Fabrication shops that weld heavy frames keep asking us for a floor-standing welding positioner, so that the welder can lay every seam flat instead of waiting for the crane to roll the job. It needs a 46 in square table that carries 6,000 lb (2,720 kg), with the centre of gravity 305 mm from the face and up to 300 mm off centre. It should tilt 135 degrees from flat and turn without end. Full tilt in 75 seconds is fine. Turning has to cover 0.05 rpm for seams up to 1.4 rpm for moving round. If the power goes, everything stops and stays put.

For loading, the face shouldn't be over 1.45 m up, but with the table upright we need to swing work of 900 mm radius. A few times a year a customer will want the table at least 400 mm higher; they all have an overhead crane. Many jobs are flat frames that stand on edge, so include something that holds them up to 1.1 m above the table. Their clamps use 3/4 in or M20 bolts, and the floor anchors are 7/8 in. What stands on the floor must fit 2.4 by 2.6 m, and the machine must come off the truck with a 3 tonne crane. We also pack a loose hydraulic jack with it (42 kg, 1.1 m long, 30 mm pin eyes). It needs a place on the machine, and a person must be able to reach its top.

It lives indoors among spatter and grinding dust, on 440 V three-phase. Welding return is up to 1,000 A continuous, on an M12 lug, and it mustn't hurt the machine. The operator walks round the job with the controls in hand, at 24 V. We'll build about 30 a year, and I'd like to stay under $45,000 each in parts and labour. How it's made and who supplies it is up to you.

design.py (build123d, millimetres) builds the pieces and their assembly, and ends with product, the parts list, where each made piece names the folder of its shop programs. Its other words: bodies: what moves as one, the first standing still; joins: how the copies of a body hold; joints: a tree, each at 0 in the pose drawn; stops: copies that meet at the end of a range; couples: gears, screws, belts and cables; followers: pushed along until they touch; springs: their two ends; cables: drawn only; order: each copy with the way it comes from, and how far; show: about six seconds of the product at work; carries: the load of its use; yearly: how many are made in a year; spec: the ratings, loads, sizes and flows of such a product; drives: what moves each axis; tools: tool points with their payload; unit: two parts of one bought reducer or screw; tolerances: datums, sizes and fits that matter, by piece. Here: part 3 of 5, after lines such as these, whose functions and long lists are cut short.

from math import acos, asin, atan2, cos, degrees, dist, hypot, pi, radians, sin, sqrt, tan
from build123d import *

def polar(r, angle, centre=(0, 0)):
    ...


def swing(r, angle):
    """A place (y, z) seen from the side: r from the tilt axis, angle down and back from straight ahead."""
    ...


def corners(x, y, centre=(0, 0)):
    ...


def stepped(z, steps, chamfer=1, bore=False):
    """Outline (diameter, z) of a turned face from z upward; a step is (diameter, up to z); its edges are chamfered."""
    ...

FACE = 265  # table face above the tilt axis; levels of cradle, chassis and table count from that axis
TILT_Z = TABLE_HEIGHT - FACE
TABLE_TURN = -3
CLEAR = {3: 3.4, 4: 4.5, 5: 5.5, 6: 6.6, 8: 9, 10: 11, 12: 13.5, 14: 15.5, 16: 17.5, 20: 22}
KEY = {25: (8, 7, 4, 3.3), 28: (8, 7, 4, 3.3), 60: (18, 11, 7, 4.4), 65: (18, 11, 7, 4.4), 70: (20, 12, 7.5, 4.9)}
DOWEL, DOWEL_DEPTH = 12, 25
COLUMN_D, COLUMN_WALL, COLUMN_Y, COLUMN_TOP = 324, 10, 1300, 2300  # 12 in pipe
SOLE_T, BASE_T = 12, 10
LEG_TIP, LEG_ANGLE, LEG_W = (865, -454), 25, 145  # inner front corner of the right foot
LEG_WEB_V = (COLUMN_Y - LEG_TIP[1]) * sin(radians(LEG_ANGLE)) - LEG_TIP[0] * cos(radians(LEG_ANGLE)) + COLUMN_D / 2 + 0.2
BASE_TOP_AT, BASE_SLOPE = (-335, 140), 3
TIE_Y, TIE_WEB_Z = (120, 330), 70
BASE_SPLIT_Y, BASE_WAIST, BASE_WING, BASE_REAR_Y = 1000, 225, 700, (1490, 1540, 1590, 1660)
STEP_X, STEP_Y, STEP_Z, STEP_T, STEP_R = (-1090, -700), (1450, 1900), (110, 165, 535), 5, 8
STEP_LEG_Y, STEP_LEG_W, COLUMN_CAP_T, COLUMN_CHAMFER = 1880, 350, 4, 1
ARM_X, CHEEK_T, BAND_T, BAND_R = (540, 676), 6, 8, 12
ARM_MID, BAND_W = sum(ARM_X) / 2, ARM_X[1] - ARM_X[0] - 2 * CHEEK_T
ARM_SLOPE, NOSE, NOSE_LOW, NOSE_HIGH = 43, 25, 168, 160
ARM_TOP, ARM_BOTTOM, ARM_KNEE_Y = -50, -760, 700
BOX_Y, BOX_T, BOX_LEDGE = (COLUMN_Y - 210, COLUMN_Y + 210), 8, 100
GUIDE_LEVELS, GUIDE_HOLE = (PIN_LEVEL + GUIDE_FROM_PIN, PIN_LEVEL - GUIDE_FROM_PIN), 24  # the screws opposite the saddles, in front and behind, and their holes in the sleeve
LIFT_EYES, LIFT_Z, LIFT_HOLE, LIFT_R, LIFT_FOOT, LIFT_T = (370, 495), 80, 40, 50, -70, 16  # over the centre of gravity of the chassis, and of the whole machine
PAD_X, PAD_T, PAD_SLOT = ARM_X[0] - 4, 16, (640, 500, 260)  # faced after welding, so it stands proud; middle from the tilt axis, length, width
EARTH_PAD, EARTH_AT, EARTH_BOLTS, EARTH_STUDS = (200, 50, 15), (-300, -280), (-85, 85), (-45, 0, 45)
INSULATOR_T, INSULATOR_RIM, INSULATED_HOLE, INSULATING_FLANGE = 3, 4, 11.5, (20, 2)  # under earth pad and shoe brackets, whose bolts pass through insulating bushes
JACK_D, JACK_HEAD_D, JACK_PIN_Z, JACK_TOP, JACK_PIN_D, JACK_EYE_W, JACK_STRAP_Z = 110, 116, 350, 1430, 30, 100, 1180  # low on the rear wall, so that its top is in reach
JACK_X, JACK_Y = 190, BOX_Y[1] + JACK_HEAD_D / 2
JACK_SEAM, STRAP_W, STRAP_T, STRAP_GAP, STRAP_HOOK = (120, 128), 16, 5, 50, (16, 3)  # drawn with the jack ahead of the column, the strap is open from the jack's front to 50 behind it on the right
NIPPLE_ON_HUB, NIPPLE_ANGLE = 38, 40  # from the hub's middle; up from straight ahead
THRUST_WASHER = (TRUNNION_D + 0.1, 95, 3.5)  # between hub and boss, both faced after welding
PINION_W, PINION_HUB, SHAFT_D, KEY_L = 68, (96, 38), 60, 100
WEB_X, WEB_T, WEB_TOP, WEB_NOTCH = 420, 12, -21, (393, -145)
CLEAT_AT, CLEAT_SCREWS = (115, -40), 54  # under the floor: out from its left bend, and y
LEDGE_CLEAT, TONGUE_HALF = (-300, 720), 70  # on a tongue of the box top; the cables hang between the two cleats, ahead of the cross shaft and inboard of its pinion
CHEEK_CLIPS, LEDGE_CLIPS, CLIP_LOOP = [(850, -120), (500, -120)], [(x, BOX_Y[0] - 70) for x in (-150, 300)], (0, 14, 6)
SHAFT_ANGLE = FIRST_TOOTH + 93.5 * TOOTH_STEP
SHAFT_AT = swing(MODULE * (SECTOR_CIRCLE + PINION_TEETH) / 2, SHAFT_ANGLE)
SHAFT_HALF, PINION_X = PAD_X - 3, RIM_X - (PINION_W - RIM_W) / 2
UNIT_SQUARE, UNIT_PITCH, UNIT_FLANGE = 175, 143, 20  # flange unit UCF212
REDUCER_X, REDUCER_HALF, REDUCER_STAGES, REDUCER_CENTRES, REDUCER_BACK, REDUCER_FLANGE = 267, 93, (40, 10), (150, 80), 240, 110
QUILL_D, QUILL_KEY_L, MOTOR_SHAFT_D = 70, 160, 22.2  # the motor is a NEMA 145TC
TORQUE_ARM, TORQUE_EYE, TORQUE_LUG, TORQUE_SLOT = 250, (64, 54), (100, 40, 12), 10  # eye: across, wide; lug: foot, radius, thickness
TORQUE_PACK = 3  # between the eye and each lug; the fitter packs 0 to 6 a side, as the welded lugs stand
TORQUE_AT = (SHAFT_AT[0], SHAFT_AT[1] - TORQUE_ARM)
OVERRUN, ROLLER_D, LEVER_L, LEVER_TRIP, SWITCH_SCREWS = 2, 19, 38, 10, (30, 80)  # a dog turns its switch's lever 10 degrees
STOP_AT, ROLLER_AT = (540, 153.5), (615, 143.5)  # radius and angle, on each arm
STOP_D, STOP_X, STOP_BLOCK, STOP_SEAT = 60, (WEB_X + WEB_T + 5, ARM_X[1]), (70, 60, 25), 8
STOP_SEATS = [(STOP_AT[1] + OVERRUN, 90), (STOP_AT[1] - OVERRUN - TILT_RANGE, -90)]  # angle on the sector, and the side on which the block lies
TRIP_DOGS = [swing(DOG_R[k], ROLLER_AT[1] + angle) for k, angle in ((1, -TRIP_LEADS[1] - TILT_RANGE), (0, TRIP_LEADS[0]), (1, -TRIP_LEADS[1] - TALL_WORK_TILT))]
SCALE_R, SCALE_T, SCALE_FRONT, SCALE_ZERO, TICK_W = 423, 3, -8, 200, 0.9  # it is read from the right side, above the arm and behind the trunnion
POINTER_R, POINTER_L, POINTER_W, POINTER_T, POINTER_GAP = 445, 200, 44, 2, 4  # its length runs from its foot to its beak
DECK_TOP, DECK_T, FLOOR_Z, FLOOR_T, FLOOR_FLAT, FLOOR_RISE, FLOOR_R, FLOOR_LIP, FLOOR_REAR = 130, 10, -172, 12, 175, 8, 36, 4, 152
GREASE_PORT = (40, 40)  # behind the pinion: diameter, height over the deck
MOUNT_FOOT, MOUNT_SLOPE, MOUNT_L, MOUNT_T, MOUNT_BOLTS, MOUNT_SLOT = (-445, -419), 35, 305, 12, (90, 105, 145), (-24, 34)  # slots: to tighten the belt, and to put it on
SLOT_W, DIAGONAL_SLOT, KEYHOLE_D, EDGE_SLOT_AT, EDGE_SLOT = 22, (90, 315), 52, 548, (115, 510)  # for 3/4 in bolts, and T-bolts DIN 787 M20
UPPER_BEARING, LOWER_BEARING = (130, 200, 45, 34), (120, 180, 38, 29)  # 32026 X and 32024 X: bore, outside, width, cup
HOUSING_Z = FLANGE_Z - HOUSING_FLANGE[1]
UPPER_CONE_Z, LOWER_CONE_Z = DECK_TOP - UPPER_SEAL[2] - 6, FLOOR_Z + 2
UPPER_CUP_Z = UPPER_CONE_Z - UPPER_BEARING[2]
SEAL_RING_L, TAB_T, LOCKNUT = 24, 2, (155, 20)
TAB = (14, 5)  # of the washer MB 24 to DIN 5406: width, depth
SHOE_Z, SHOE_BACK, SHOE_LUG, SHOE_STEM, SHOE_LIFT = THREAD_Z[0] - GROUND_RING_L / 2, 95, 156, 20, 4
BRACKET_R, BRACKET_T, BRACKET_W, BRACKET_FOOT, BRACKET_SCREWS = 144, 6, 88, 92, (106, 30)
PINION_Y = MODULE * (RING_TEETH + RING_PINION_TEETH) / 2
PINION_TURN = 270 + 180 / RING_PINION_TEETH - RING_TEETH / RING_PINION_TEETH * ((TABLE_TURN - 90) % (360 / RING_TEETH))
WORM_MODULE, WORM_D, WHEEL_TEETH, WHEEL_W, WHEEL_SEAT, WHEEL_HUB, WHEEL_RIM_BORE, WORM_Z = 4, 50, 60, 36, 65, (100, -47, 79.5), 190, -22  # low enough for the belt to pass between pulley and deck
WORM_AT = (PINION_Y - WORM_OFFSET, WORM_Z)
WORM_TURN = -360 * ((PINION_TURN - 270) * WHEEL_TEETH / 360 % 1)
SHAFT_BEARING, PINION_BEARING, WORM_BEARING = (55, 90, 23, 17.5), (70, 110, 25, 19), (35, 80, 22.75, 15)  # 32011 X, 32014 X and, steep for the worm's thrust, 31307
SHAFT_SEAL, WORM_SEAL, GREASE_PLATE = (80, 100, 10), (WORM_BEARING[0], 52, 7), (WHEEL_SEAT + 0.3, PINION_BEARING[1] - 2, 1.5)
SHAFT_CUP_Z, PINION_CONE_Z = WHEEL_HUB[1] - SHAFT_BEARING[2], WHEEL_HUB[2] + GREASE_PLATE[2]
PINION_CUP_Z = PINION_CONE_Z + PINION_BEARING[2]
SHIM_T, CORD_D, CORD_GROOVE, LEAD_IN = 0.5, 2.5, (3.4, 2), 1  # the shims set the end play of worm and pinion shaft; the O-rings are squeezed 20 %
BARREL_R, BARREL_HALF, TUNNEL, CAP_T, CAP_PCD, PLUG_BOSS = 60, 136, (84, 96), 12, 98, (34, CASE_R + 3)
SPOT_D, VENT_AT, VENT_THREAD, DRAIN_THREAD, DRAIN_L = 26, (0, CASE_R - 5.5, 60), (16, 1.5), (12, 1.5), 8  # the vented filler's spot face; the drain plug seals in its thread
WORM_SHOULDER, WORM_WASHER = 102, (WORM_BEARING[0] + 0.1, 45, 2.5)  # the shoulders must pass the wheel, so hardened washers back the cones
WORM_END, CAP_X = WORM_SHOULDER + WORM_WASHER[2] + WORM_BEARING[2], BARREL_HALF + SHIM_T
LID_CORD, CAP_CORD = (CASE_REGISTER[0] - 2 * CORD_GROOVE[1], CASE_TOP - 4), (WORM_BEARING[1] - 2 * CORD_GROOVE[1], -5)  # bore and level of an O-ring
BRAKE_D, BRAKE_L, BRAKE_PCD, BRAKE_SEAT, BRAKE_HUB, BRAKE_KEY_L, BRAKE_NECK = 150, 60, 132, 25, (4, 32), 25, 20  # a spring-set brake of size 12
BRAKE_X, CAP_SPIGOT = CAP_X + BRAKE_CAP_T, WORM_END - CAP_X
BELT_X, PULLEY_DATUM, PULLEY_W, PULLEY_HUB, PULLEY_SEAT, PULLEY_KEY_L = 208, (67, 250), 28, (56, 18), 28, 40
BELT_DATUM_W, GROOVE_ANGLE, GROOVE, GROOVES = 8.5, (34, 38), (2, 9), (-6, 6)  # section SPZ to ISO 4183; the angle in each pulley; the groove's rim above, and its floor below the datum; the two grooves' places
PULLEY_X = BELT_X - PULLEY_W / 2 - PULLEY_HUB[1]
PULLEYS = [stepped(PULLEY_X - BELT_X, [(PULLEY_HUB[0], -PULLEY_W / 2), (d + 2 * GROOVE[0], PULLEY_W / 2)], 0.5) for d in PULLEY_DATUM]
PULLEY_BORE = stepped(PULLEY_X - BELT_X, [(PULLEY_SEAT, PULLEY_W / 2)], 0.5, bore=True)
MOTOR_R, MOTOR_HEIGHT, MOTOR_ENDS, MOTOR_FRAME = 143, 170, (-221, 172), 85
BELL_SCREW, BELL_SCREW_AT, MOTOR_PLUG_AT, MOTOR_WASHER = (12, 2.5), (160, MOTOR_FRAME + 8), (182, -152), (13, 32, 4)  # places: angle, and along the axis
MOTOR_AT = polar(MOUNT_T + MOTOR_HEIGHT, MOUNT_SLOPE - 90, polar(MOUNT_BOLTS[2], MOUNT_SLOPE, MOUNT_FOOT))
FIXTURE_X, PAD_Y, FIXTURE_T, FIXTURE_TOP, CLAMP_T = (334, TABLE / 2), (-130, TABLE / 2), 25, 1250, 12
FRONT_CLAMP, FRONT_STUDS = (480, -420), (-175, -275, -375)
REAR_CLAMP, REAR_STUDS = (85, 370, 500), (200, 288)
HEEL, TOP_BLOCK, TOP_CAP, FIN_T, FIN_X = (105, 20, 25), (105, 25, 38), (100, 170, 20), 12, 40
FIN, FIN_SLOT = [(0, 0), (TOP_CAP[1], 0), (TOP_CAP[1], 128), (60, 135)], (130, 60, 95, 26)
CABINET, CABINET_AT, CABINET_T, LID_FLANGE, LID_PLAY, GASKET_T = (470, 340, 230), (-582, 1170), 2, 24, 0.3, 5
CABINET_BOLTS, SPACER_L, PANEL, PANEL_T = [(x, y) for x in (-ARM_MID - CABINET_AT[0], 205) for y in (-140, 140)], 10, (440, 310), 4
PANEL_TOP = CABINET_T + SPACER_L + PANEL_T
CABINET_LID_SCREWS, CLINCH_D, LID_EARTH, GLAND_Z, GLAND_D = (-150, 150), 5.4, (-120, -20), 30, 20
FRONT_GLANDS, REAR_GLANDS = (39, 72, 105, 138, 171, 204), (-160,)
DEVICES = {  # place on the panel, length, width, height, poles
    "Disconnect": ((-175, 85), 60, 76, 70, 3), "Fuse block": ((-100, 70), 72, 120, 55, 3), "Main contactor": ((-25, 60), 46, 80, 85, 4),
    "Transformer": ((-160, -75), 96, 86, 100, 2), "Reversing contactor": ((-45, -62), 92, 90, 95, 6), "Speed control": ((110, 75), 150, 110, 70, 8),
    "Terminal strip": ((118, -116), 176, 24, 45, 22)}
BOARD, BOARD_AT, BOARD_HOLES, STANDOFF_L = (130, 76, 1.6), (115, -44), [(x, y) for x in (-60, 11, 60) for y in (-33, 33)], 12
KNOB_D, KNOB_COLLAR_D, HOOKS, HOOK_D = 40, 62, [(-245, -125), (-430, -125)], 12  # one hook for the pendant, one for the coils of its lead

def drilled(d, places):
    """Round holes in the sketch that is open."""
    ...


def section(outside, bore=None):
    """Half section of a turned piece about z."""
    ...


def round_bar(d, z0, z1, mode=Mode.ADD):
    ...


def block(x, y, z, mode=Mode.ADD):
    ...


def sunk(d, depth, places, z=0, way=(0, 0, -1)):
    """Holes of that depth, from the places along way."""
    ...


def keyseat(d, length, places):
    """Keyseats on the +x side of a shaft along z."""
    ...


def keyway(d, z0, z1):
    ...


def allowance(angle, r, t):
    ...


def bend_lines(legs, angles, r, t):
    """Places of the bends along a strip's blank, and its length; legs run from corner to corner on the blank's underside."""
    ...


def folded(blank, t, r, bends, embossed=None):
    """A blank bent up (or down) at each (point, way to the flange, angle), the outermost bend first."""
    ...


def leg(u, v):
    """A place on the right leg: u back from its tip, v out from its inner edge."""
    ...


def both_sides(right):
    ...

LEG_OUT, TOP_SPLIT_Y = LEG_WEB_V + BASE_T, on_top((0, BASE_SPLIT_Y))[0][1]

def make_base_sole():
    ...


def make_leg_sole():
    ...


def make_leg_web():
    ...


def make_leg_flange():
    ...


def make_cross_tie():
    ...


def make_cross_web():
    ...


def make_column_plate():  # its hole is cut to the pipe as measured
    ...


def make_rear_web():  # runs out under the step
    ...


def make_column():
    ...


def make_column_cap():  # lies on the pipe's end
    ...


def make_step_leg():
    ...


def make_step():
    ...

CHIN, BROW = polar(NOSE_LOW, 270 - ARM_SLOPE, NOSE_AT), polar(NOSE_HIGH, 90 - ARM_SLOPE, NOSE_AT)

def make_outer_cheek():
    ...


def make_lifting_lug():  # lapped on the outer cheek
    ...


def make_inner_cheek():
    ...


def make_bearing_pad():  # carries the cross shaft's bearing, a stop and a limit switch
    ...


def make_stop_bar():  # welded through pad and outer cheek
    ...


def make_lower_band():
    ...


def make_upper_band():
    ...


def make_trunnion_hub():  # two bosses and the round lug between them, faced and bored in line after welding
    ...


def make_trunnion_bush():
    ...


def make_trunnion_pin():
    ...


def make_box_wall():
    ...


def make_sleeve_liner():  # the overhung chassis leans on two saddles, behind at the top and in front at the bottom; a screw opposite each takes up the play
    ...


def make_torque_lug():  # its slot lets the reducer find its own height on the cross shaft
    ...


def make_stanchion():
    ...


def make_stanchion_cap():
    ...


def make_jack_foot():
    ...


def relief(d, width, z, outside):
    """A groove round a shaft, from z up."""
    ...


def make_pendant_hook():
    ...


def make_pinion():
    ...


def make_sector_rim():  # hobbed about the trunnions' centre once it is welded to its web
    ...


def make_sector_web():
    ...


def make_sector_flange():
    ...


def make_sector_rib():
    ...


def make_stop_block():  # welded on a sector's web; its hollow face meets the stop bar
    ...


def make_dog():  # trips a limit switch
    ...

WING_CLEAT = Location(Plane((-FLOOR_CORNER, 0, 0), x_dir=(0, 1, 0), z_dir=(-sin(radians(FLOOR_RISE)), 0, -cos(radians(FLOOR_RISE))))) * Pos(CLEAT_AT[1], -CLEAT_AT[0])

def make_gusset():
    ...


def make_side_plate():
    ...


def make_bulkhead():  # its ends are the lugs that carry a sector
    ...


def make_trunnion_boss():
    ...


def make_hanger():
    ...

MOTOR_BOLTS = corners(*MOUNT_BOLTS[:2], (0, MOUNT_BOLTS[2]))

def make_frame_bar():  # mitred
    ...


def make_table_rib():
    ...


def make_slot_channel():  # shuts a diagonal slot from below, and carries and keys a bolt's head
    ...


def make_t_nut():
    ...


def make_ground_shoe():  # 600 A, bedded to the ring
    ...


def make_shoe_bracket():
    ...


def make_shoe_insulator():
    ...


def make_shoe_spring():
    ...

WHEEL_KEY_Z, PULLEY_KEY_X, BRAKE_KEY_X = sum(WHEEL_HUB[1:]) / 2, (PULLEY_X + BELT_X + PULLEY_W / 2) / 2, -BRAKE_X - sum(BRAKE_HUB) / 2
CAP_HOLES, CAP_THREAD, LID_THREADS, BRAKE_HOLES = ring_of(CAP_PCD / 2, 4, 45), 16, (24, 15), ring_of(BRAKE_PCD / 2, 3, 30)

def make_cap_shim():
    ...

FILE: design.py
def vee(k, above, below):
    """Section (radius, z) of a groove of pulley k, or of the V-belt in it, about z = 0."""
    half = [(PULLEY_DATUM[k] / 2 + rise, BELT_DATUM_W / 2 + rise * tan(radians(GROOVE_ANGLE[k] / 2))) for rise in (-below, above)]
    return half + [(r, -z) for r, z in half[::-1]]


def pulley(k):
    with BuildPart() as wheel:
        revolve(section(PULLEYS[k], PULLEY_BORE), Axis.Z)
        with BuildSketch(Plane.XZ):
            with Locations(*[(0, z) for z in GROOVES]):
                Polygon(*vee(k, GROOVE[0] + 1, GROOVE[1]), align=None)
        revolve(axis=Axis.Z, mode=Mode.SUBTRACT)
        keyway(PULLEY_SEAT, PULLEY_X - BELT_X, PULLEY_W / 2)
        sunk(6, PULLEY_HUB[0] / 2, [(PULLEY_HUB[0] / 2, 0, -(PULLEY_W + PULLEY_HUB[1]) / 2)], way=(-1, 0, 0))
    return wheel.part


def make_motor_pulley():
    return pulley(0)


def make_worm_pulley():
    return pulley(1)


# Fixture: two arms that are clamped through the edge slots, MIG fillet welds

FIXTURE_W = FIXTURE_X[1] - FIXTURE_X[0]
FIXTURE_PAD, FIXTURE_ARM = (FIXTURE_W, PAD_Y[1] - PAD_Y[0], FIXTURE_T), (FIXTURE_W, FIXTURE_T, FIXTURE_TOP - FIXTURE_T)


def make_fixture_pad():
    with BuildPart() as pad:
        Box(*FIXTURE_PAD)
    return pad.part


def make_fixture_arm():
    with BuildPart() as arm:
        Box(*FIXTURE_ARM)
    return arm.part


def make_front_clamp():
    with BuildPart() as clamp:
        with BuildSketch():
            Polygon((FIXTURE_X[0], PAD_Y[0]), FRONT_CLAMP, (FIXTURE_X[1], FRONT_CLAMP[1]), (FIXTURE_X[1], PAD_Y[0]), align=None)
            drilled(CLEAR[16], [(EDGE_SLOT_AT, y) for y in FRONT_STUDS])
        extrude(amount=CLAMP_T)
    return clamp.part


def make_rear_clamp():
    with BuildPart() as clamp:
        with BuildSketch():
            Polygon((FIXTURE_X[0], REAR_CLAMP[1]), (FIXTURE_X[0], PAD_Y[1]), (REAR_CLAMP[0], PAD_Y[1]), (REAR_CLAMP[0], REAR_CLAMP[2]), align=None)
            drilled(CLEAR[16], [(x, EDGE_SLOT_AT) for x in REAR_STUDS])
        extrude(amount=CLAMP_T)
    return clamp.part


def make_heel_bar():
    with BuildPart() as bar:
        Box(*HEEL)
    return bar.part


def make_top_block():
    with BuildPart() as bar:
        Box(*TOP_BLOCK)
    return bar.part


def make_top_cap():
    with BuildPart() as cap:
        Box(*TOP_CAP)
    return cap.part


def make_fin():
    with BuildPart() as fin:
        with BuildSketch():
            Polygon(*FIN, align=None)
            with Locations(FIN_SLOT[:2]):
                SlotOverall(*FIN_SLOT[2:], rotation=90, mode=Mode.SUBTRACT)
        extrude(amount=FIN_T)
    return fin.part


# Control cabinet

LID_SCREW_Z = CABINET[2] - 12
CABINET_LID_Z = CABINET[2] + 0.66 * GASKET_T + CABINET_T


def cabinet_blank():
    w, d, h = CABINET
    (line,), half = bend_lines([d / 2, h], [90], CABINET_T, CABINET_T)
    with BuildSketch() as blank:
        Rectangle(w - 2 * CABINET_T, 2 * half)
        drilled(CLEAR[8], CABINET_BOLTS)
        drilled(GLAND_D + 0.4, [(x, way * (half - h + GLAND_Z)) for way, row in ((-1, FRONT_GLANDS), (1, REAR_GLANDS)) for x in row])
        drilled(CLINCH_D, corners(CABINET_LID_SCREWS[1], half - h + LID_SCREW_Z))
    return blank.sketch, CABINET_T, CABINET_T, [((0, way * line), (0, way), 90) for way in (-1, 1)]


def make_cabinet():
    with BuildPart() as cabinet:
        add(folded(*cabinet_blank()))
    return cabinet.part


def make_cabinet_end():
    with BuildPart() as end:
        with BuildSketch() as outline:
            Rectangle(*CABINET[1:], align=(Align.CENTER, Align.MIN))
            fillet(outline.vertices().group_by(Axis.Y)[0], 2 * CABINET_T)
        extrude(amount=CABINET_T)
    return end.part


KNOB_AT = DEVICES["Disconnect"][0]


def cabinet_lid_blank():  # seen from below
    sizes = [bend_lines([s / 2 + CABINET_T + LID_PLAY, LID_FLANGE], [90], CABINET_T, CABINET_T) for s in CABINET[:2]]
    ((x,), x_end), ((y,), y_end) = sizes
    inset = allowance(90, CABINET_T, CABINET_T) / 2 + 0.5
    with BuildSketch() as blank:
        Rectangle(2 * x_end, 2 * (y - inset))
        Rectangle(2 * (x - inset), 2 * y_end)
        drilled(CLEAR[4], corners(CABINET_LID_SCREWS[1], y_end - LID_FLANGE + CABINET_LID_Z - LID_SCREW_Z))
        drilled(KNOB_D + 2, [(KNOB_AT[0], -KNOB_AT[1])])
        drilled(CLEAR[4], [(LID_EARTH[0], -LID_EARTH[1])])
    return blank.sketch, CABINET_T, CABINET_T, [((i * x, j * y), (i, j), 90) for i, j in ((1, 0), (-1, 0), (0, 1), (0, -1))]


def make_cabinet_lid():
    with BuildPart() as lid:
        add(folded(*cabinet_lid_blank()))
    return lid.part


def make_lid_gasket():
    with BuildPart() as gasket:
        with BuildSketch():
            RectangleRounded(CABINET[0] - 0.8, CABINET[1] - 0.8, 4)
            RectangleRounded(CABINET[0] - 24, CABINET[1] - 24, 4, mode=Mode.SUBTRACT)
        extrude(amount=GASKET_T)
    return gasket.part


def make_knob_gasket():
    with BuildPart() as gasket:
        round_bar(KNOB_COLLAR_D - 2, 0, GASKET_T)
        round_bar(KNOB_D + 2, 0, GASKET_T, Mode.SUBTRACT)
    return gasket.part


def ears(name):
    """The two screws of a device, from its middle."""
    _, length, width, _, _ = DEVICES[name]
    return [(way * (length / 2 + 6), 0) if length > 120 else (0, way * (width / 2 + 6)) for way in (-1, 1)]


DEVICE_SCREWS = [(DEVICES[name][0][0] + x, DEVICES[name][0][1] + y) for name in DEVICES for x, y in ears(name)]
STANDOFFS, EARTH_SCREWS = [(BOARD_AT[0] + x, BOARD_AT[1] + y) for x, y in BOARD_HOLES], [(x, 5) for x in (-205, -180, -155)]


def make_panel():
    with BuildPart() as panel:
        with BuildSketch():
            RectangleRounded(*PANEL, 5)
            drilled(CLEAR[8], CABINET_BOLTS)
            drilled(4, DEVICE_SCREWS + EARTH_SCREWS)
            drilled(4.2, STANDOFFS)
        extrude(amount=PANEL_T)
    return panel.part


def make_relay_board():
    with BuildPart() as board:
        with BuildSketch():
            Rectangle(*BOARD[:2])
            drilled(3.2, BOARD_HOLES)
        extrude(amount=BOARD[2])
    return board.part


# Bought parts

HEXAGON = {4: (7, 2.8), 6: (10, 4), 8: (13, 5.3), 10: (16, 6.4), 12: (18, 7.5), 16: (24, 10), 20: (30, 12.5)}  # across flats, head
SOCKET = {5: (8.5, 4), 6: (10, 5), 8: (13, 6), 12: (18, 10), 16: (24, 14), 20: (30, 17)}  # head, key
PAN_HEAD, NUT_H, WASHER = {3: (5.6, 2.4), 4: (8, 3.1)}, {4: 3.2, 16: 14.8, 20: 18}, {8: (8.4, 16, 1.6), 16: (17, 30, 3), 20: (21, 37, 3)}
PULL_DOWEL, DOWEL_FIT, WELD_NUT_H, GUIDE_SCREW_L = (80, 6, 12), 0.02, 13, 90  # dowel: length, the thread that draws it, and its drive fit m6
STUD_L, DOWEL_L, LUG_T, CLIP_T, PLUG_WASHER = 85, 28, 3, 1.5, (12.2, 18, 1.5)
UNIT_RING, COLLAR_SCREW = (76, 3.6, 68.7), 59  # a flange unit's inner ring: outside, from, to; where its set screw lies along the shaft


def hexagon(flats, z0, z1, mode=Mode.ADD):
    with BuildSketch(Plane.XY.offset(z0)) as outline:
        RegularPolygon(flats / 2, 6, major_radius=False)
    extrude(outline.sketch, amount=z1 - z0, mode=mode)


def make_bolt(m, length):
    with BuildPart() as bolt:
        hexagon(HEXAGON[m][0], 0, HEXAGON[m][1])
        round_bar(m, -length, 0)
    return bolt.part


def make_cap_screw(m, length):
    with BuildPart() as screw:
        round_bar(SOCKET[m][0], 0, m)
        round_bar(m, -length, 0)
        hexagon(SOCKET[m][1], 0.45 * m, m, Mode.SUBTRACT)
    return screw.part


def make_pan_screw(m, length):
    with BuildPart() as screw:
        round_bar(PAN_HEAD[m][0], 0, PAN_HEAD[m][1])
        fillet(screw.edges().sort_by(Axis.Z)[-1], m / 3)
        round_bar(m, -length, 0)
    return screw.part


def make_set_screw(m, length):
    with BuildPart() as screw:
        round_bar(m, -length, 0)
        hexagon(m / 2, -m / 2, 0, Mode.SUBTRACT)
    return screw.part


def make_nut(m, height=None):
    height = height or NUT_H[m]
    with BuildPart() as nut:
        hexagon(HEXAGON[m][0], 0, height)
        round_bar(m, 0, height, Mode.SUBTRACT)
    return nut.part


def make_ring(bore, outside, width):
    """A washer, a spacer or a lip seal."""
    with BuildPart() as ring:
        round_bar(outside, 0, width)
        round_bar(bore, 0, width, Mode.SUBTRACT)
    return ring.part


def make_o_ring(bore):
    with BuildPart() as ring:
        Torus((bore + CORD_D) / 2, CORD_D / 2)
    return ring.part


def make_clinch_nut():
    with BuildPart() as nut:
        round_bar(7.9, 0, 2)
        round_bar(CLINCH_D, -0.9, 0)
        round_bar(4, -0.9, 2, Mode.SUBTRACT)
    return nut.part


def make_cable_clip():
    with BuildPart() as clip:
        block((-7, 7), (-7, CLIP_LOOP[1]), (0, CLIP_T))
        with Locations(Location(Plane(CLIP_LOOP, z_dir=(1, 0, 0)))):
            round_bar(2 * CLIP_LOOP[2] - 0.4, -7, 7)
            round_bar(8.2, -7, 7, Mode.SUBTRACT)
        sunk(CLEAR[6], CLIP_T, [(0, 0)], CLIP_T)
    return clip.part


def make_rod(d, z0, z1):
    with BuildPart() as rod:
        revolve(section(stepped(z0, [(d, z1)], 0.6)), Axis.Z)
    return rod.part


def make_pull_dowel():
    with BuildPart() as dowel:
        add(make_rod(DOWEL + DOWEL_FIT, 0, PULL_DOWEL[0]))
        sunk(*PULL_DOWEL[1:], [(0, 0)], 0, (0, 0, 1))
    return dowel.part


def make_insulating_bush(t):
    """Its flange lies on a plate of thickness t, and its sleeve reaches on into the insulator beneath."""
    with BuildPart() as bush:
        round_bar(INSULATING_FLANGE[0], 0, INSULATING_FLANGE[1])
        round_bar(INSULATED_HOLE - 0.5, 1 - t - INSULATOR_T, 0)
        round_bar(WASHER[8][0], -t - INSULATOR_T, INSULATING_FLANGE[1], Mode.SUBTRACT)
    return bush.part


def make_key(d, length):
    """A parallel key, as it lies in a shaft along z."""
    with BuildPart() as key:
        extrude(keyseat(d, length, [0]), amount=KEY[d][1])
    return key.part


def make_cup(bore, outside, width, cup):
    """Outer ring of a tapered roller bearing, its back face on z = 0."""
    with BuildPart() as ring:
        race = [(outside - (outside - bore) * f, z) for f, z in ((0.36, 0), (0.12, cup))]
        revolve(section(stepped(0, [(outside, cup)]), race), Axis.Z)
    return ring.part


def make_cone(bore, outside, width, cup, corner=1):
    """Its inner ring with rollers and cage, as wide as the whole bearing."""
    with BuildPart() as ring:
        rollers = [(outside - (outside - bore) * f - 0.08, z) for f, z in ((0.36, 0), (0.12, cup), (0.45, width))]
        revolve(section(rollers, stepped(0, [(bore, width)], corner, bore=True)), Axis.Z)
    return ring.part

def make_locknut():
    with BuildPart() as nut:
        with BuildSketch():
            Circle(LOCKNUT[0] / 2)
            Circle(LOWER_BEARING[0] / 2, mode=Mode.SUBTRACT)
            with PolarLocations(LOCKNUT[0] / 2, 4):
                Rectangle(10, 12, mode=Mode.SUBTRACT)
        extrude(amount=LOCKNUT[1])
    return nut.part


def make_tab_washer():
    with BuildPart() as washer:
        with BuildSketch():
            Circle(LOCKNUT[0] / 2)
            Circle(LOWER_BEARING[0] / 2 + 0.2, mode=Mode.SUBTRACT)
            with Locations((LOWER_BEARING[0] / 2, 0)):
                Rectangle(2 * TAB[1], TAB[0])
        extrude(amount=TAB_T)
        block((LOCKNUT[0] / 2 - 4, LOCKNUT[0] / 2 - 1), (-5.8, 5.8), (-6, 0))
    return washer.part


def make_grease_nipple(m):
    with BuildPart() as nipple:
        round_bar(m, -7, 0)
        hexagon(m + 1, 0, 3)
        round_bar(4.5, 3, 8)
        with Locations((0, 0, 9)):
            Sphere(3.25)
    return nipple.part


def make_breather():
    with BuildPart() as breather:
        round_bar(VENT_THREAD[0], -10, 0)
        round_bar(22, 0, 1.5)
        hexagon(19, 1.5, 8)
        round_bar(18, 8, 16)
        round_bar(6, -10, 13, Mode.SUBTRACT)
        sunk(3, 18, [(-9, 0, 11)], way=(1, 0, 0))
    return breather.part


def make_skirt_plug():
    with BuildPart() as plug:
        round_bar(GREASE_PORT[0], -10, 0)
        round_bar(GREASE_PORT[0] + 8, 0, 3)
        round_bar(GREASE_PORT[0] - 8, -10, 0, Mode.SUBTRACT)
    return plug.part


def make_brake():  # its own friction flange on z = 0; springs clamp the disc whenever the coil is dead
    with BuildPart() as brake:
        round_bar(BRAKE_D, 0, BRAKE_L)
        round_bar(46, 0, BRAKE_HUB[1] + 8, Mode.SUBTRACT)
        round_bar(118, 9, 19.3, Mode.SUBTRACT)
        sunk(CLEAR[6], BRAKE_L, BRAKE_HOLES, BRAKE_L)
    return brake.part


def make_brake_disc():
    with BuildPart() as disc:
        round_bar(42, *BRAKE_HUB)
        round_bar(115, 9.15, 19.15)
        round_bar(BRAKE_SEAT, *BRAKE_HUB, Mode.SUBTRACT)
        keyway(BRAKE_SEAT, *BRAKE_HUB)
    return disc.part


def make_unit_housing():
    with BuildPart() as housing:
        with BuildSketch():
            RectangleRounded(UNIT_SQUARE, UNIT_SQUARE, 16)
            drilled(19, corners(UNIT_PITCH / 2, UNIT_PITCH / 2))
        extrude(amount=UNIT_FLANGE)
        round_bar(135, 0, 48)
        round_bar(88.08, 0, 48, Mode.SUBTRACT)
    return housing.part


def make_unit_insert():
    with BuildPart() as insert:
        round_bar(88, 13, 45)
        round_bar(*UNIT_RING)
        round_bar(SHAFT_D, *UNIT_RING[1:], Mode.SUBTRACT)
        sunk(10, UNIT_RING[0] / 2, [(UNIT_RING[0] / 2, 0, COLLAR_SCREW)], way=(-1, 0, 0))
    return insert.part


# The reducer's pieces lie about its output axis, which is z; x points to the rear and y up. It rides on the cross shaft, and only its torque arm holds it.
SECOND_WORM = Location(Plane((0, -REDUCER_CENTRES[0], 0), x_dir=(0, 1, 0), z_dir=(1, 0, 0)))
FIRST_WORM = Pos(REDUCER_BACK, REDUCER_CENTRES[1] - REDUCER_CENTRES[0])
MOTOR_SHAFT_L = 54


def keyed_end(z0, z1, mode=Mode.ADD):
    """A 7/8 in shaft end with its key, or the bore for it."""
    round_bar(MOTOR_SHAFT_D, z0, z1, mode)
    block((0, MOTOR_SHAFT_D / 2 + 2), (-2.38, 2.38), (z0, z1), mode)


def make_reducer_case():
    with BuildPart() as case:
        round_bar(290, -62, 62)
        round_bar(160, -REDUCER_HALF + 3, REDUCER_HALF - 3)
        block((-120, 120), (-REDUCER_CENTRES[0], 0), (-54, 54))
        with Locations(SECOND_WORM):
            round_bar(112, -150, REDUCER_BACK)
            round_bar(156, REDUCER_BACK - 50, REDUCER_BACK + 50)
        with Locations(FIRST_WORM):
            round_bar(90, -REDUCER_FLANGE, 80)
            round_bar(165, -REDUCER_FLANGE, 15 - REDUCER_FLANGE)
            round_bar(50, -60, 60, Mode.SUBTRACT)
            round_bar(35.08, -REDUCER_FLANGE, 70, Mode.SUBTRACT)
        block((-25, 25), (-TORQUE_ARM, -REDUCER_CENTRES[0]), (-20, 20))
        with Locations((0, -TORQUE_ARM)):
            round_bar(TORQUE_EYE[0], 3 - TORQUE_EYE[1] / 2, TORQUE_EYE[1] / 2 - 3)
            round_bar(36, -TORQUE_EYE[1] / 2, TORQUE_EYE[1] / 2)  # the steel sleeve of its rubber bush
            round_bar(20.2, -TORQUE_EYE[1] / 2, TORQUE_EYE[1] / 2, Mode.SUBTRACT)
        round_bar(260, -48, 48, Mode.SUBTRACT)
        round_bar(100.08, -REDUCER_HALF, REDUCER_HALF, Mode.SUBTRACT)
        with Locations(SECOND_WORM):
            round_bar(68, -100, 100, Mode.SUBTRACT)
            round_bar(45.08, -137, REDUCER_BACK + 42, Mode.SUBTRACT)
            round_bar(128, REDUCER_BACK - 25, REDUCER_BACK + 25, Mode.SUBTRACT)
    return case.part


def make_reducer_output():  # a steel quill, between the shaft's shoulder and the right pinion
    with BuildPart() as wheel:
        round_bar(240, -22, 22)
        round_bar(100, -REDUCER_HALF, REDUCER_HALF)
        round_bar(QUILL_D, -REDUCER_HALF, REDUCER_HALF, Mode.SUBTRACT)
        keyway(QUILL_D, -REDUCER_HALF, REDUCER_HALF)
    return wheel.part


def make_reducer_layshaft():
    with BuildPart() as shaft:
        round_bar(45, -135, REDUCER_BACK + 40)
        round_bar(59, -55, 55)
        round_bar(116, REDUCER_BACK - 15, REDUCER_BACK + 15)
    return shaft.part


def make_reducer_input():
    with BuildPart() as shaft:
        round_bar(35, 2 - REDUCER_FLANGE, 68)
        round_bar(43, -35, 35)
        keyed_end(-REDUCER_FLANGE, MOTOR_SHAFT_L + 2 - REDUCER_FLANGE, Mode.SUBTRACT)
    return shaft.part


def make_tilt_motor():  # its flange on z = 0
    with BuildPart() as motor:
        round_bar(168, -270, -15)
        fillet(motor.edges().filter_by(GeomType.CIRCLE), 18)
        round_bar(165, -15, 0)
        round_bar(150, -370, -260)
        block((-45, 45), (70, 125), (-170, -80))
        round_bar(90.6, -210, -50, Mode.SUBTRACT)
        round_bar(25.08, -340, 0, Mode.SUBTRACT)
        round_bar(120, -320, -295, Mode.SUBTRACT)
    return motor.part


def make_tilt_rotor():
    with BuildPart() as rotor:
        round_bar(25, -335, 0)
        round_bar(90, -200, -60)
        round_bar(112, -312, -303)
        keyed_end(0, MOTOR_SHAFT_L)
    return rotor.part


MOTOR_FEET = [(y - MOUNT_BOLTS[2], MOTOR_HEIGHT, x) for x, y in MOTOR_BOLTS]
MOTOR_LEAD = (40, -50)  # where the lead leaves the left end bell


def make_rotation_motor():  # a frame between two end bells, feet toward +y
    with BuildPart() as motor:
        round_bar(2 * MOTOR_R, *MOTOR_ENDS)
        fillet(motor.edges().filter_by(GeomType.CIRCLE).sort_by(Axis.Z)[0], 62)
        fillet(motor.edges().filter_by(GeomType.CIRCLE).sort_by(Axis.Z)[-1], 32)
        for way in (-1, 1):
            add(relief(2 * MOTOR_R - 6, 3, way * MOTOR_FRAME - 1.5, 2 * MOTOR_R), mode=Mode.SUBTRACT)
            block((-MOUNT_BOLTS[1] - 22, MOUNT_BOLTS[1] + 22), (MOTOR_HEIGHT - 28, MOTOR_HEIGHT), sorted((way * 60, way * (MOUNT_BOLTS[0] + 22))))
            block((-75, 75), (100, MOTOR_HEIGHT), sorted((way * 60, way * (MOTOR_FRAME - 3))))
        round_bar(151, -130, 110, Mode.SUBTRACT)
        round_bar(35.08, -180, MOTOR_ENDS[1], Mode.SUBTRACT)
        sunk(12, 28, MOTOR_FEET, way=(0, -1, 0))
        sunk(18, 8, [(*polar(MOTOR_R, MOTOR_PLUG_AT[0]), MOTOR_PLUG_AT[1])], way=(*polar(-1, MOTOR_PLUG_AT[0]), 0))
        screws = [(BELL_SCREW[0], BELL_SCREW_AT[0] + 90 * k, way * BELL_SCREW_AT[1]) for k in range(4) for way in (-1, 1)]
        for d, angle, z in screws + [(BELL_SCREW[0] / 2, MOTOR_PLUG_AT[0], 0)]:  # the end bells' screw heads, and a rivet in the frame
            with Locations(Location(Plane((*polar(MOTOR_R, angle), z), z_dir=(*polar(1, angle), 0)))):
                round_bar(d, -1, BELL_SCREW[1])
        sunk(16, 20, [MOTOR_LEAD], MOTOR_ENDS[0], (0, 0, 1))
    return motor.part


def make_rotation_rotor():
    with BuildPart() as rotor:
        round_bar(35, -175, PULLEY_X)
        round_bar(150, -70, 100)
        round_bar(100, -122, -70)
        round_bar(PULLEY_SEAT - 0.02, PULLEY_X, BELT_X + PULLEY_W / 2)
        extrude(keyseat(PULLEY_SEAT, PULLEY_KEY_L, [PULLEY_KEY_X]), amount=20, mode=Mode.SUBTRACT)
    return rotor.part


BELT_SPAN = dist(MOTOR_AT, WORM_AT)


def make_belt():  # two ribs under one band, from the motor at the origin to the worm on +x
    lean = degrees(asin((PULLEY_DATUM[1] - PULLEY_DATUM[0]) / 2 / BELT_SPAN))

    def ribs(k, angle):  # the belt's section on pulley k, at that angle round it
        with BuildSketch(Plane((k * BELT_SPAN, 0, 0), x_dir=(*polar(1, angle), 0), z_dir=(*polar(1, angle - 90), 0))) as cut:
            with Locations(*[(0, z) for z in GROOVES]):
                Polygon(*vee(k, GROOVE[0] + 0.5, 6), align=None)
            with Locations((PULLEY_DATUM[k] / 2 + GROOVE[0] + 0.5, 0)):
                Rectangle(1.5, PULLEY_W - 5, align=(Align.MIN, Align.CENTER))
        return cut.sketch

    with BuildPart() as belt:
        for k, start, wrap in ((0, 90 + lean, 180 - 2 * lean), (1, -90 - lean, 180 + 2 * lean)):
            revolve(ribs(k, start), Axis((k * BELT_SPAN, 0, 0), (0, 0, 1)), wrap)
            loft([ribs(k, start), ribs(1 - k, start)], ruled=True)
    return belt.part


SWITCH_H = 38


def make_limit_switch():  # the lever's pivot at the origin, the body toward -x, its mounting face on z = 0
    with BuildPart() as switch:
        block((-95, 14), (-20, 20), (0, SWITCH_H))
        round_bar(8.08, 16, SWITCH_H, Mode.SUBTRACT)
        for d, depth in ((CLEAR[5], SWITCH_H), (10, 6)):
            sunk(d, depth, [(-s, 0) for s in SWITCH_SCREWS], SWITCH_H)
    return switch.part


def make_switch_lever():
    with BuildPart() as lever:
        with BuildSketch(Plane.XY.offset(SWITCH_H + 0.1)):
            with Locations((LEVER_L / 2, 0)):
                SlotCenterToCenter(LEVER_L, 14)
        extrude(amount=6)
        round_bar(8, 18, SWITCH_H + 8)
        with Locations((LEVER_L, 0)):
            round_bar(ROLLER_D, SWITCH_H + 6, SWITCH_H + 24)
    return lever.part


RETURN_D, LUG_BARREL, LUG_PALM = 24, 28, 36  # welding cable H01N2-D of 185 mm2, and its lugs
CLEAT_WAYS = ((-36, 8), (-22, 13), (0, RETURN_D + 1), (28, RETURN_D + 1))  # place and bore


def make_cleat():
    with BuildPart() as cleat:
        block((-15, 15), (-CLEAT_SCREWS - 10, CLEAT_SCREWS + 10), (0, 10))
        block((-15, 15), (-43, 43), (0, 52))
        sunk(CLEAR[8], 10, [(0, way * CLEAT_SCREWS) for way in (-1, 1)], 10)
        for y, d in CLEAT_WAYS:
            sunk(d, 30, [(-15, y, 36)], way=(1, 0, 0))
    return cleat.part


def make_cable_lug():  # palm on z = 0, barrel toward +x
    with BuildPart() as lug:
        block((-LUG_PALM / 2, 24), (-LUG_PALM / 2, LUG_PALM / 2), (0, LUG_T))
        sunk(13, LUG_T, [(0, 0)], LUG_T)
        with Locations(Location(Plane((20, 0, LUG_BARREL / 2), z_dir=(1, 0, 0)))):
            round_bar(LUG_BARREL, 0, 35)
            round_bar(RETURN_D, 5, 35, Mode.SUBTRACT)
    return lug.part


EARTH_LUG_T, EARTH_BARREL = 1.5, (9, 0, 12)


def make_earth_lug():  # with its toothed washer
    with BuildPart() as lug:
        with BuildSketch():
            with Locations((EARTH_BARREL[0] / 2, 0)):
                SlotCenterToCenter(EARTH_BARREL[0], 9)
            drilled(4.3, [(0, 0)])
        extrude(amount=EARTH_LUG_T)
        with Locations(EARTH_BARREL[:2]):
            round_bar(5.5, 0, EARTH_BARREL[2])
    return lug.part


JACK_PORT, PORT_FACE, PORT_DEPTH, PORT_D = 87, JACK_HEAD_D / 2 + 12, 10, (24, 16)  # on the stowed jack, the plugged port faces the rear and the hose's the right
PORTS = [Location(Plane((0, 0, JACK_PORT), z_dir=way)) * Pos(0, 0, PORT_FACE) for way in ((0, -1, 0), (-1, 0, 0))]
HOSE_END_L = 55


def make_jack():  # stowed on its foot pin with its eye free; it drives nothing, and a crane moves the chassis to another step by its lifting lugs
    top = JACK_TOP - JACK_PIN_Z
    with BuildPart() as jack:
        revolve(section(stepped(45, [(JACK_D, JACK_SEAM[0]), (JACK_HEAD_D, JACK_SEAM[1]), (JACK_D, top - 180), (JACK_HEAD_D, top - 95), (45, top - 50)], 2)), Axis.Z)
        round_bar(60, 20, 45)
        for z, d, width in ((0, 70, JACK_EYE_W), (top - 38, 76, 65)):
            with Locations(Location(Plane((0, 0, z), z_dir=(1, 0, 0)))):
                round_bar(d, -width / 2, width / 2)
                round_bar(JACK_PIN_D + 0.2, -width, width, Mode.SUBTRACT)
        for place, d, bore in zip(PORTS + [Location(Plane((PORT_FACE, 0, top - 172), z_dir=(1, 0, 0)))], (40, 26, 22), (*PORT_D, 13)):
            with Locations(place):
                round_bar(d, -30, 0)
                round_bar(bore, -PORT_DEPTH, 0, Mode.SUBTRACT)
    return jack.part


def make_port_plug():
    with BuildPart() as plug:
        round_bar(PORT_D[0], 1 - PORT_DEPTH, 0)
        hexagon(27, 0, 8)
    return plug.part


def make_hose_end():  # union nut and crimped ferrule
    with BuildPart() as end:
        round_bar(PORT_D[1], 1 - PORT_DEPTH, 16)
        hexagon(22, 0, 12)
        round_bar(20, 16, HOSE_END_L)
    return end.part


STRAP_SPAN = dist((0, COLUMN_Y), (JACK_X, JACK_Y))
STRAP_TURN = 90 + degrees(atan2(JACK_Y - COLUMN_Y, JACK_X))
STRAP_LEAN = degrees(asin((COLUMN_D - JACK_D) / 2 / STRAP_SPAN))


def strap_gap(r, lap=0):
    """Three corners, r from the jack's axis, of the way from one end of the strap to the other, and lap beyond both."""
    return [(-lap, -STRAP_SPAN - r), (r * tan(radians(45 - STRAP_LEAN / 2)), -STRAP_SPAN - r), polar(STRAP_GAP + lap, 90 - STRAP_LEAN, polar(r, -STRAP_LEAN, (0, -STRAP_SPAN)))]


def make_strap():
    with BuildPart() as strap:
        with BuildSketch():
            for grow, mode in ((STRAP_T, Mode.ADD), (0, Mode.SUBTRACT)):
                big, small = COLUMN_D / 2 + grow, JACK_D / 2 + grow
                Circle(big, mode=mode)
                with Locations((0, -STRAP_SPAN)):
                    Circle(small, mode=mode)
                Polygon(*both_sides([polar(small, -STRAP_LEAN, (0, -STRAP_SPAN)), polar(big, -STRAP_LEAN)]), align=None, mode=mode)
            Polygon(*strap_gap(JACK_D), *strap_gap(10)[::-1], align=None, mode=Mode.SUBTRACT)
        extrude(amount=STRAP_W)
    return strap.part


def make_strap_hooks():  # the strap's two steel hooks, drawn flat and as one
    (eye, wire), path = STRAP_HOOK, [Vector(*p, STRAP_W / 2) for p in strap_gap(JACK_D / 2 + STRAP_T, STRAP_HOOK[0])]
    with BuildPart() as hooks:
        for start, end in zip(path, path[1:]):
            length = (end - start).length + 2 * wire
            with BuildSketch(Plane((start + end) / 2, x_dir=end - start, z_dir=(end - start).cross(Vector(0, 0, 1)))):
                Rectangle(length - eye, wire)
                with GridLocations(length - eye, 0, 2, 1):
                    Circle(eye / 2)
                    Circle(eye / 2 - wire, mode=Mode.SUBTRACT)
            extrude(amount=wire)
    return hooks.part


def make_device(name):
    """A piece of switchgear: a foot with two ears, a body, and a row of terminals along each edge parallel to x."""
    _, length, width, height, poles = DEVICES[name]
    with BuildPart() as device:
        block((-length / 2, length / 2), (-width / 2, width / 2), (0, 0.6 * height))
        if name == "Fuse block":
            with Locations(*[(x, 0, 0.7 * height) for x in (-24, 0, 24)]):
                Cylinder(10, 0.7 * width, rotation=(90, 0, 0))
        else:
            block((-length / 2, length / 2), (-width / 4, width / 4), (0, height))
        if name == "Disconnect":
            round_bar(10, height, CABINET[2] - PANEL_TOP)
            round_bar(KNOB_COLLAR_D, CABINET[2] - PANEL_TOP - 5, CABINET[2] - PANEL_TOP)
            round_bar(KNOB_D, CABINET[2] - PANEL_TOP - 10, CABINET[2] - PANEL_TOP + 14)
            block((-5, 5), (-KNOB_D / 2 + 1, KNOB_D / 2 - 1), (CABINET[2] - PANEL_TOP, CABINET[2] - PANEL_TOP + 30))
        with Locations(*ears(name)):
            Box(13, 13, 3, align=(Align.CENTER, Align.CENTER, Align.MIN))
        sunk(CLEAR[4], 3, ears(name), 3)
        sunk(4, 4, [((k + 0.5 - poles / 2) * length / poles, way * width * 3 / 8) for k in range(poles) for way in (-1, 1)], 0.6 * height)
    return device.part


def make_gland():
    with BuildPart() as gland:
        round_bar(GLAND_D, -10, 0)
        hexagon(24, 0, 6)
        round_bar(23, 6, 26)
        round_bar(13, -10, 26, Mode.SUBTRACT)
    return gland.part


def make_gland_nut():
    with BuildPart() as nut:
        hexagon(26, 0, 6)
        round_bar(GLAND_D, 0, 6, Mode.SUBTRACT)
    return nut.part


def make_pendant():  # hangs by its eye at the origin; tilt up and down, forward and reverse, speed, and the stop button
    with BuildPart() as pendant:
        with BuildSketch():
            with Locations((0, -185)):
                RectangleRounded(76, 290, 12)
        extrude(amount=30, both=True)
        with BuildSketch():
            with Locations((0, -14)):
                SlotOverall(60, HOOK_D + 24, rotation=90)
                SlotOverall(42, HOOK_D + 6, rotation=90, mode=Mode.SUBTRACT)
        extrude(amount=3, both=True)
        for k, (d, height) in enumerate(((40, 28), (22, 8), (22, 8), (22, 8), (22, 8), (28, 18))):
            with Locations((0, -75 - 44 * k)):
                round_bar(d, 30, 30 + height)
    return pendant.part


# Places

PIVOT = Pos(0, 0, TILT_Z)
TABLE_AT = PIVOT * Rot(0, 0, TABLE_TURN)
FIXTURE_AT = TABLE_AT * Pos(0, 0, FACE)
CASE_AT = PIVOT * Pos(0, PINION_Y)
SHAFT_TURNED = CASE_AT * Rot(0, 0, PINION_TURN)
BASE_TOP = Location((0, *BASE_TOP_AT), (BASE_SLOPE, 0, 0)) * Pos(0, 0, -BASE_T)
MOUNT = PIVOT * Location((0, *MOUNT_FOOT), (MOUNT_SLOPE, 0, 0))
CABINET_ON = PIVOT * Pos(*CABINET_AT, ARM_TOP)
FLIP = Rot(180, 0, 0)
SIDES = (-1, 1)


def across(x, at=(0, 0), way=1, turn=0):
    """A piece's z along way times x, its own x turned from +y toward +z; at is (y, z) from the tilt axis."""
    return PIVOT * Location(Plane((x, *at), x_dir=(0, *polar(1, turn)), z_dir=(way, 0, 0)))


def facing(x, y, z, way):
    """A piece's z along way times y, its own x along x."""
    return Location(Plane((x, y, z), x_dir=(1, 0, 0), z_dir=(0, way, 0)))


def pair(x, t, turn=0):
    """Upright plates of thickness t, left and right, their inner faces x from the middle."""
    return [across(-x - t, turn=turn), across(x, turn=turn)]


def handed(t):
    """A flat piece drawn for the right side: turned over for the left."""
    return [Location((0, 0, t), (0, 180, 0)), Location()]


def along_leg(way):
    x, y = leg(0, LEG_WEB_V if way > 0 else LEG_OUT)
    u = polar(1, 90 + LEG_ANGLE)
    return Location(Plane((way * x, y, 0), x_dir=(way * u[0], u[1], 0), z_dir=(u[1], -way * u[0], 0)))


def on_band(way, at, slope, inward):
    return PIVOT * Location(Plane((way * ARM_MID, *at), x_dir=(0, *polar(1, slope)), z_dir=(0, *polar(1, slope + inward))))


def hub_at(way):
    return across(way * ARM_MID, way=way, turn=180 - NIPPLE_ANGLE)


def switch_at(k):
    """The switch for flat is on the right arm, the one that ends the forward tilt on the left."""
    (r, angle), way = ROLLER_AT, -SIDES[k]
    return across(way * PAD_X, swing(r - LEVER_L, angle), -way, 180 + angle)


def shoe_at(way):
    return PIVOT * Location(Plane((0, 0, SHOE_Z), x_dir=(0, 0, 1), z_dir=(way, 0, 0)))


SHAFT_TURN = SHAFT_ANGLE  # a tooth and the keys point at the tilt axis
PINIONS = [across(way * PINION_X, SHAFT_AT, way, SHAFT_TURN) for way in SIDES]
WORM_PLACE, ROTOR_PLACE = across(0, WORM_AT, turn=WORM_TURN), across(0, MOTOR_AT, turn=-90)
CROSS_SHAFT_AT, REDUCER_AT = across(0, SHAFT_AT, turn=SHAFT_TURN), across(REDUCER_X, SHAFT_AT)
UNIT_RINGS = [across(way * PAD_X, SHAFT_AT, -way, SHAFT_TURN) for way in SIDES]
DOG_PLACES = [across(way * (WEB_X + WEB_T), dog, way) for way, dog in zip((*SIDES, -1), TRIP_DOGS)]
STOP_PLACES = [across(way * (WEB_X + WEB_T), swing(STOP_AT[0], angle), way, 180 + angle + side) for way in SIDES for angle, side in STOP_SEATS]
TORQUE_ENDS = [across(REDUCER_X + way * (TORQUE_EYE[1] / 2 + TORQUE_PACK), TORQUE_AT, way, 90 - 90 * way) for way in SIDES]
JACK_AT, STRAP_AT = Location((JACK_X, JACK_Y, JACK_PIN_Z), 180), Location((0, COLUMN_Y, JACK_STRAP_Z), STRAP_TURN)
CLIP_PLACES = [across(way * ARM_X[0], p, -way, 90 - 90 * way) for way in SIDES for p in CHEEK_CLIPS] + [PIVOT * Location((*p, ARM_TOP), 180) for p in LEDGE_CLIPS]
CAP_PLACES, BRAKE_AT = [across(way * CAP_X, WORM_AT, way) for way in SIDES], across(-BRAKE_X, WORM_AT, -1)
LEVEL_PLUG = CASE_AT * facing(0, PLUG_BOSS[1], WORM_Z, 1)
EARTH_POINTS = [CABINET_ON * Pos(*p, PANEL_TOP) for p in EARTH_SCREWS] + [CABINET_ON * Pos(*LID_EARTH, CABINET_LID_Z - CABINET_T) * FLIP]
POINTER_AT = across(ARM_X[0], polar(-POINTER_L, 270 + SCALE_ZERO, swing(POINTER_R, SCALE_ZERO)), -1, 270 + SCALE_ZERO)
GUIDES = [facing(0, y, TILT_Z + z, way) for way, y, z in zip(SIDES, BOX_Y, GUIDE_LEVELS)]
EARTH_PLACE = facing(EARTH_AT[0], BOX_Y[0] - INSULATOR_T, TILT_Z + EARTH_AT[1], -1)
EARTH_SEATS = [EARTH_PLACE * Pos(x, 0, EARTH_PAD[2]) for x in EARTH_BOLTS]
BRACKETS = [PIVOT * Location((0, 0, HOUSING_Z - INSULATOR_T), turn) * FLIP for turn in (180, 0)]
BRACKET_SEATS = [place * Pos(BRACKET_SCREWS[0], way * BRACKET_SCREWS[1], BRACKET_T) for place in BRACKETS for way in SIDES]
ON_BUSH, ON_WASHER = Pos(0, 0, INSULATING_FLANGE[1]), Pos(0, 0, INSULATING_FLANGE[1] + WASHER[8][2])
SHOE_LUGS = [across(way * SHOE_LUG, (0, SHOE_Z), way, -90) for way in SIDES]
EARTH_LUGS = [EARTH_PLACE * Location((x, 0, EARTH_PAD[2]), 90) for x in EARTH_STUDS[1:]]
GLANDS = [CABINET_ON * facing(x, way * CABINET[1] / 2, GLAND_Z, way) for way, row in ((-1, FRONT_GLANDS), (1, REAR_GLANDS)) for x in row]
CLEATS = [PIVOT * Pos(0, 0, FLOOR_Z) * WING_CLEAT, PIVOT * Location((*LEDGE_CLEAT, ARM_TOP - BOX_T), 90) * FLIP]
PENDANT_AT = facing(HOOKS[0][0], BOX_Y[1] + 36, TILT_Z + HOOKS[0][1] + HOOK_D / 2 - 7, 1) * Rot(0, 0, 180)
SIDEWAYS = Rot(0, 90, 0)  # a set screw along a hub's +x
ARM_Y, CAP_Y = PAD_Y[1] - FIXTURE_T, PAD_Y[1] - FIXTURE_T - 55

if __name__ == "__main__":
    leg_sole, leg_web, leg_flange = make_leg_sole(), make_leg_web(), make_leg_flange()
    outer_cheek, inner_cheek, bearing_pad, lower_band, upper_band = make_outer_cheek(), make_inner_cheek(), make_bearing_pad(), make_lower_band(), make_upper_band()
    hub, bush, trunnion_pin, box_wall = make_trunnion_hub(), make_trunnion_bush(), make_trunnion_pin(), make_box_wall()
    stanchion, stanchion_cap, jack_foot, pinion, dog, hook = make_stanchion(), make_stanchion_cap(), make_jack_foot(), make_pinion(), make_dog(), make_pendant_hook()
    lifting_lug, liner, stop_bar, stop_block, torque_lug = make_lifting_lug(), make_sleeve_liner(), make_stop_bar(), make_stop_block(), make_torque_lug()
    rim, web, sector_flange, sector_rib = make_sector_rim(), make_sector_web(), make_sector_flange(), make_sector_rib()
    gusset, side_plate, bulkhead, boss, hanger = make_gusset(), make_side_plate(), make_bulkhead(), make_trunnion_boss(), make_hanger()
    frame_bar, table_rib, channel, t_nut = make_frame_bar(), make_table_rib(), make_slot_channel(), make_t_nut()
    shoe, shoe_bracket, shoe_spring, cabinet_end = make_ground_shoe(), make_shoe_bracket(), make_shoe_spring(), make_cabinet_end()
    pad, arm, front_clamp, rear_clamp = make_fixture_pad(), make_fixture_arm(), make_front_clamp(), make_rear_clamp()
    heel, top_block, top_cap, fin = make_heel_bar(), make_top_block(), make_top_cap(), make_fin()
    unit_housing, unit_insert, switch, lever, lug, nipple = make_unit_housing(), make_unit_insert(), make_limit_switch(), make_switch_lever(), make_cable_lug(), make_grease_nipple(8)
    worm_cup, worm_cone, worm_seal = make_cup(*WORM_BEARING), make_cone(*WORM_BEARING), make_ring(*WORM_SEAL)
    shaft_key, key_8, dowel, stud = make_key(SHAFT_D, KEY_L), make_key(PULLEY_SEAT, PULLEY_KEY_L), make_rod(DOWEL, 0, DOWEL_L), make_rod(16, -STUD_L, 0)
    bolt_6x10, bolt_6x16, bolt_8x20, bolt_8x25, bolt_10x45 = make_bolt(6, 10), make_bolt(6, 16), make_bolt(8, 20), make_bolt(8, 25), make_bolt(10, 45)
    bolt_12x16, bolt_12x40, bolt_16x30, bolt_16x35 = make_bolt(12, 16), make_bolt(12, 40), make_bolt(16, 30), make_bolt(16, 35)
    screw_5x45, screw_6x20, screw_6x70, screw_8x35 = make_cap_screw(5, 45), make_cap_screw(6, 20), make_cap_screw(6, 70), make_cap_screw(8, 35)
    screw_12x45, screw_16x70, screw_20x80, clinch_nut = make_cap_screw(12, 45), make_cap_screw(16, 70), make_cap_screw(20, 80), make_clinch_nut()
    screw_3x6, screw_4x8, set_6x10, set_8x16, set_10x10 = make_pan_screw(3, 6), make_pan_screw(4, 8), make_set_screw(6, 10), make_set_screw(8, 16), make_set_screw(10, 10)
    cleat, clip, earth_lug, thrust_washer = make_cleat(), make_cable_clip(), make_earth_lug(), make_ring(*THRUST_WASHER)
    cap_shim, cap_o_ring, wheel_key = make_cap_shim(), make_o_ring(CAP_CORD[0]), make_key(WHEEL_SEAT, KEY_L)
    nut_16, motor_washer, washer_16, washer_20 = make_nut(16), make_ring(*MOTOR_WASHER), make_ring(*WASHER[16]), make_ring(*WASHER[20])
    shoe_insulator, pad_bush, bracket_bush, washer_8 = make_shoe_insulator(), make_insulating_bush(EARTH_PAD[2]), make_insulating_bush(BRACKET_T), make_ring(*WASHER[8])
    bolt_8x30, guide_screw, weld_nut, pull_dowel, worm_washer = make_bolt(8, 30), make_bolt(16, GUIDE_SCREW_L), make_nut(16, WELD_NUT_H), make_pull_dowel(), make_ring(*WORM_WASHER)

    spacer, standoff, gland, gland_nut = make_ring(8.4, 16, SPACER_L), make_ring(3, 4.2, STANDOFF_L), make_gland(), make_gland_nut()
    shaft_bearing, pinion_bearing = CASE_AT * Pos(0, 0, SHAFT_CUP_Z), CASE_AT * Pos(0, 0, PINION_CUP_Z) * FLIP
    worm_bearings = [across(way * WORM_END, WORM_AT, -way) for way in SIDES]
    upper_bearing, lower_bearing = PIVOT * Pos(0, 0, UPPER_CUP_Z), PIVOT * Pos(0, 0, LOWER_CONE_Z + LOWER_BEARING[2]) * FLIP
    key_top = lambda d: d / 2 - KEY[d][2] + KEY[d][1]
    on_panel = lambda name: CABINET_ON * Pos(*DEVICES[name][0], PANEL_TOP) * make_device(name)
    inner_x = lambda size: FIXTURE_X[0] + size[0] / 2

    assembly = Compound(children=[
        Location() * make_base_sole(),  # Base sole-1
        *[place * leg_sole for place in handed(SOLE_T)],  # Leg sole
        *[along_leg(way) * leg_web for way in SIDES],  # Leg web
        *[BASE_TOP * place * leg_flange for place in handed(BASE_T)],  # Leg flange
        BASE_TOP * make_cross_tie(),  # Cross tie-1
        facing(0, TIE_Y[1] - BASE_T, 0, -1) * make_cross_web(),  # Cross web-1
        BASE_TOP * make_column_plate(),  # Column plate-1
        facing(0, BASE_REAR_Y[1] + BASE_T, 0, -1) * make_rear_web(),  # Rear web-1
        Pos(0, COLUMN_Y, SOLE_T) * make_column(),  # Column-1
        Pos(0, COLUMN_Y, COLUMN_TOP) * make_column_cap(),  # Column cap-1
        facing(sum(STEP_X) / 2, STEP_LEG_Y, 0, -1) * make_step_leg(),  # Step leg-1
        Location((sum(STEP_X) / 2, STEP_Y[0] + STEP_R, STEP_Z[1] - STEP_T), 90) * make_step(),  # Step-1
        *[place * outer_cheek for place in pair(ARM_X[1] - CHEEK_T, CHEEK_T)],  # Outer cheek
        *[place * inner_cheek for place in pair(ARM_X[0], CHEEK_T)],  # Inner cheek
        *[place * bearing_pad for place in pair(PAD_X, PAD_T)],  # Bearing pad
        *[across(way * STOP_X[0], swing(*STOP_AT), way) * stop_bar for way in SIDES],  # Stop bar
        *[place * lifting_lug for place in pair(ARM_X[1], LIFT_T)],  # Lifting lug
        *[on_band(way, polar(BAND_R + BAND_T, -ARM_SLOPE, CHIN), -ARM_SLOPE, 90) * lower_band for way in SIDES],  # Lower band
        *[on_band(way, (BOX_Y[1] - BAND_R - BAND_T, ARM_TOP), 0, -90) * upper_band for way in SIDES],  # Upper band
        *[hub_at(way) * hub for way in SIDES],  # Trunnion hub
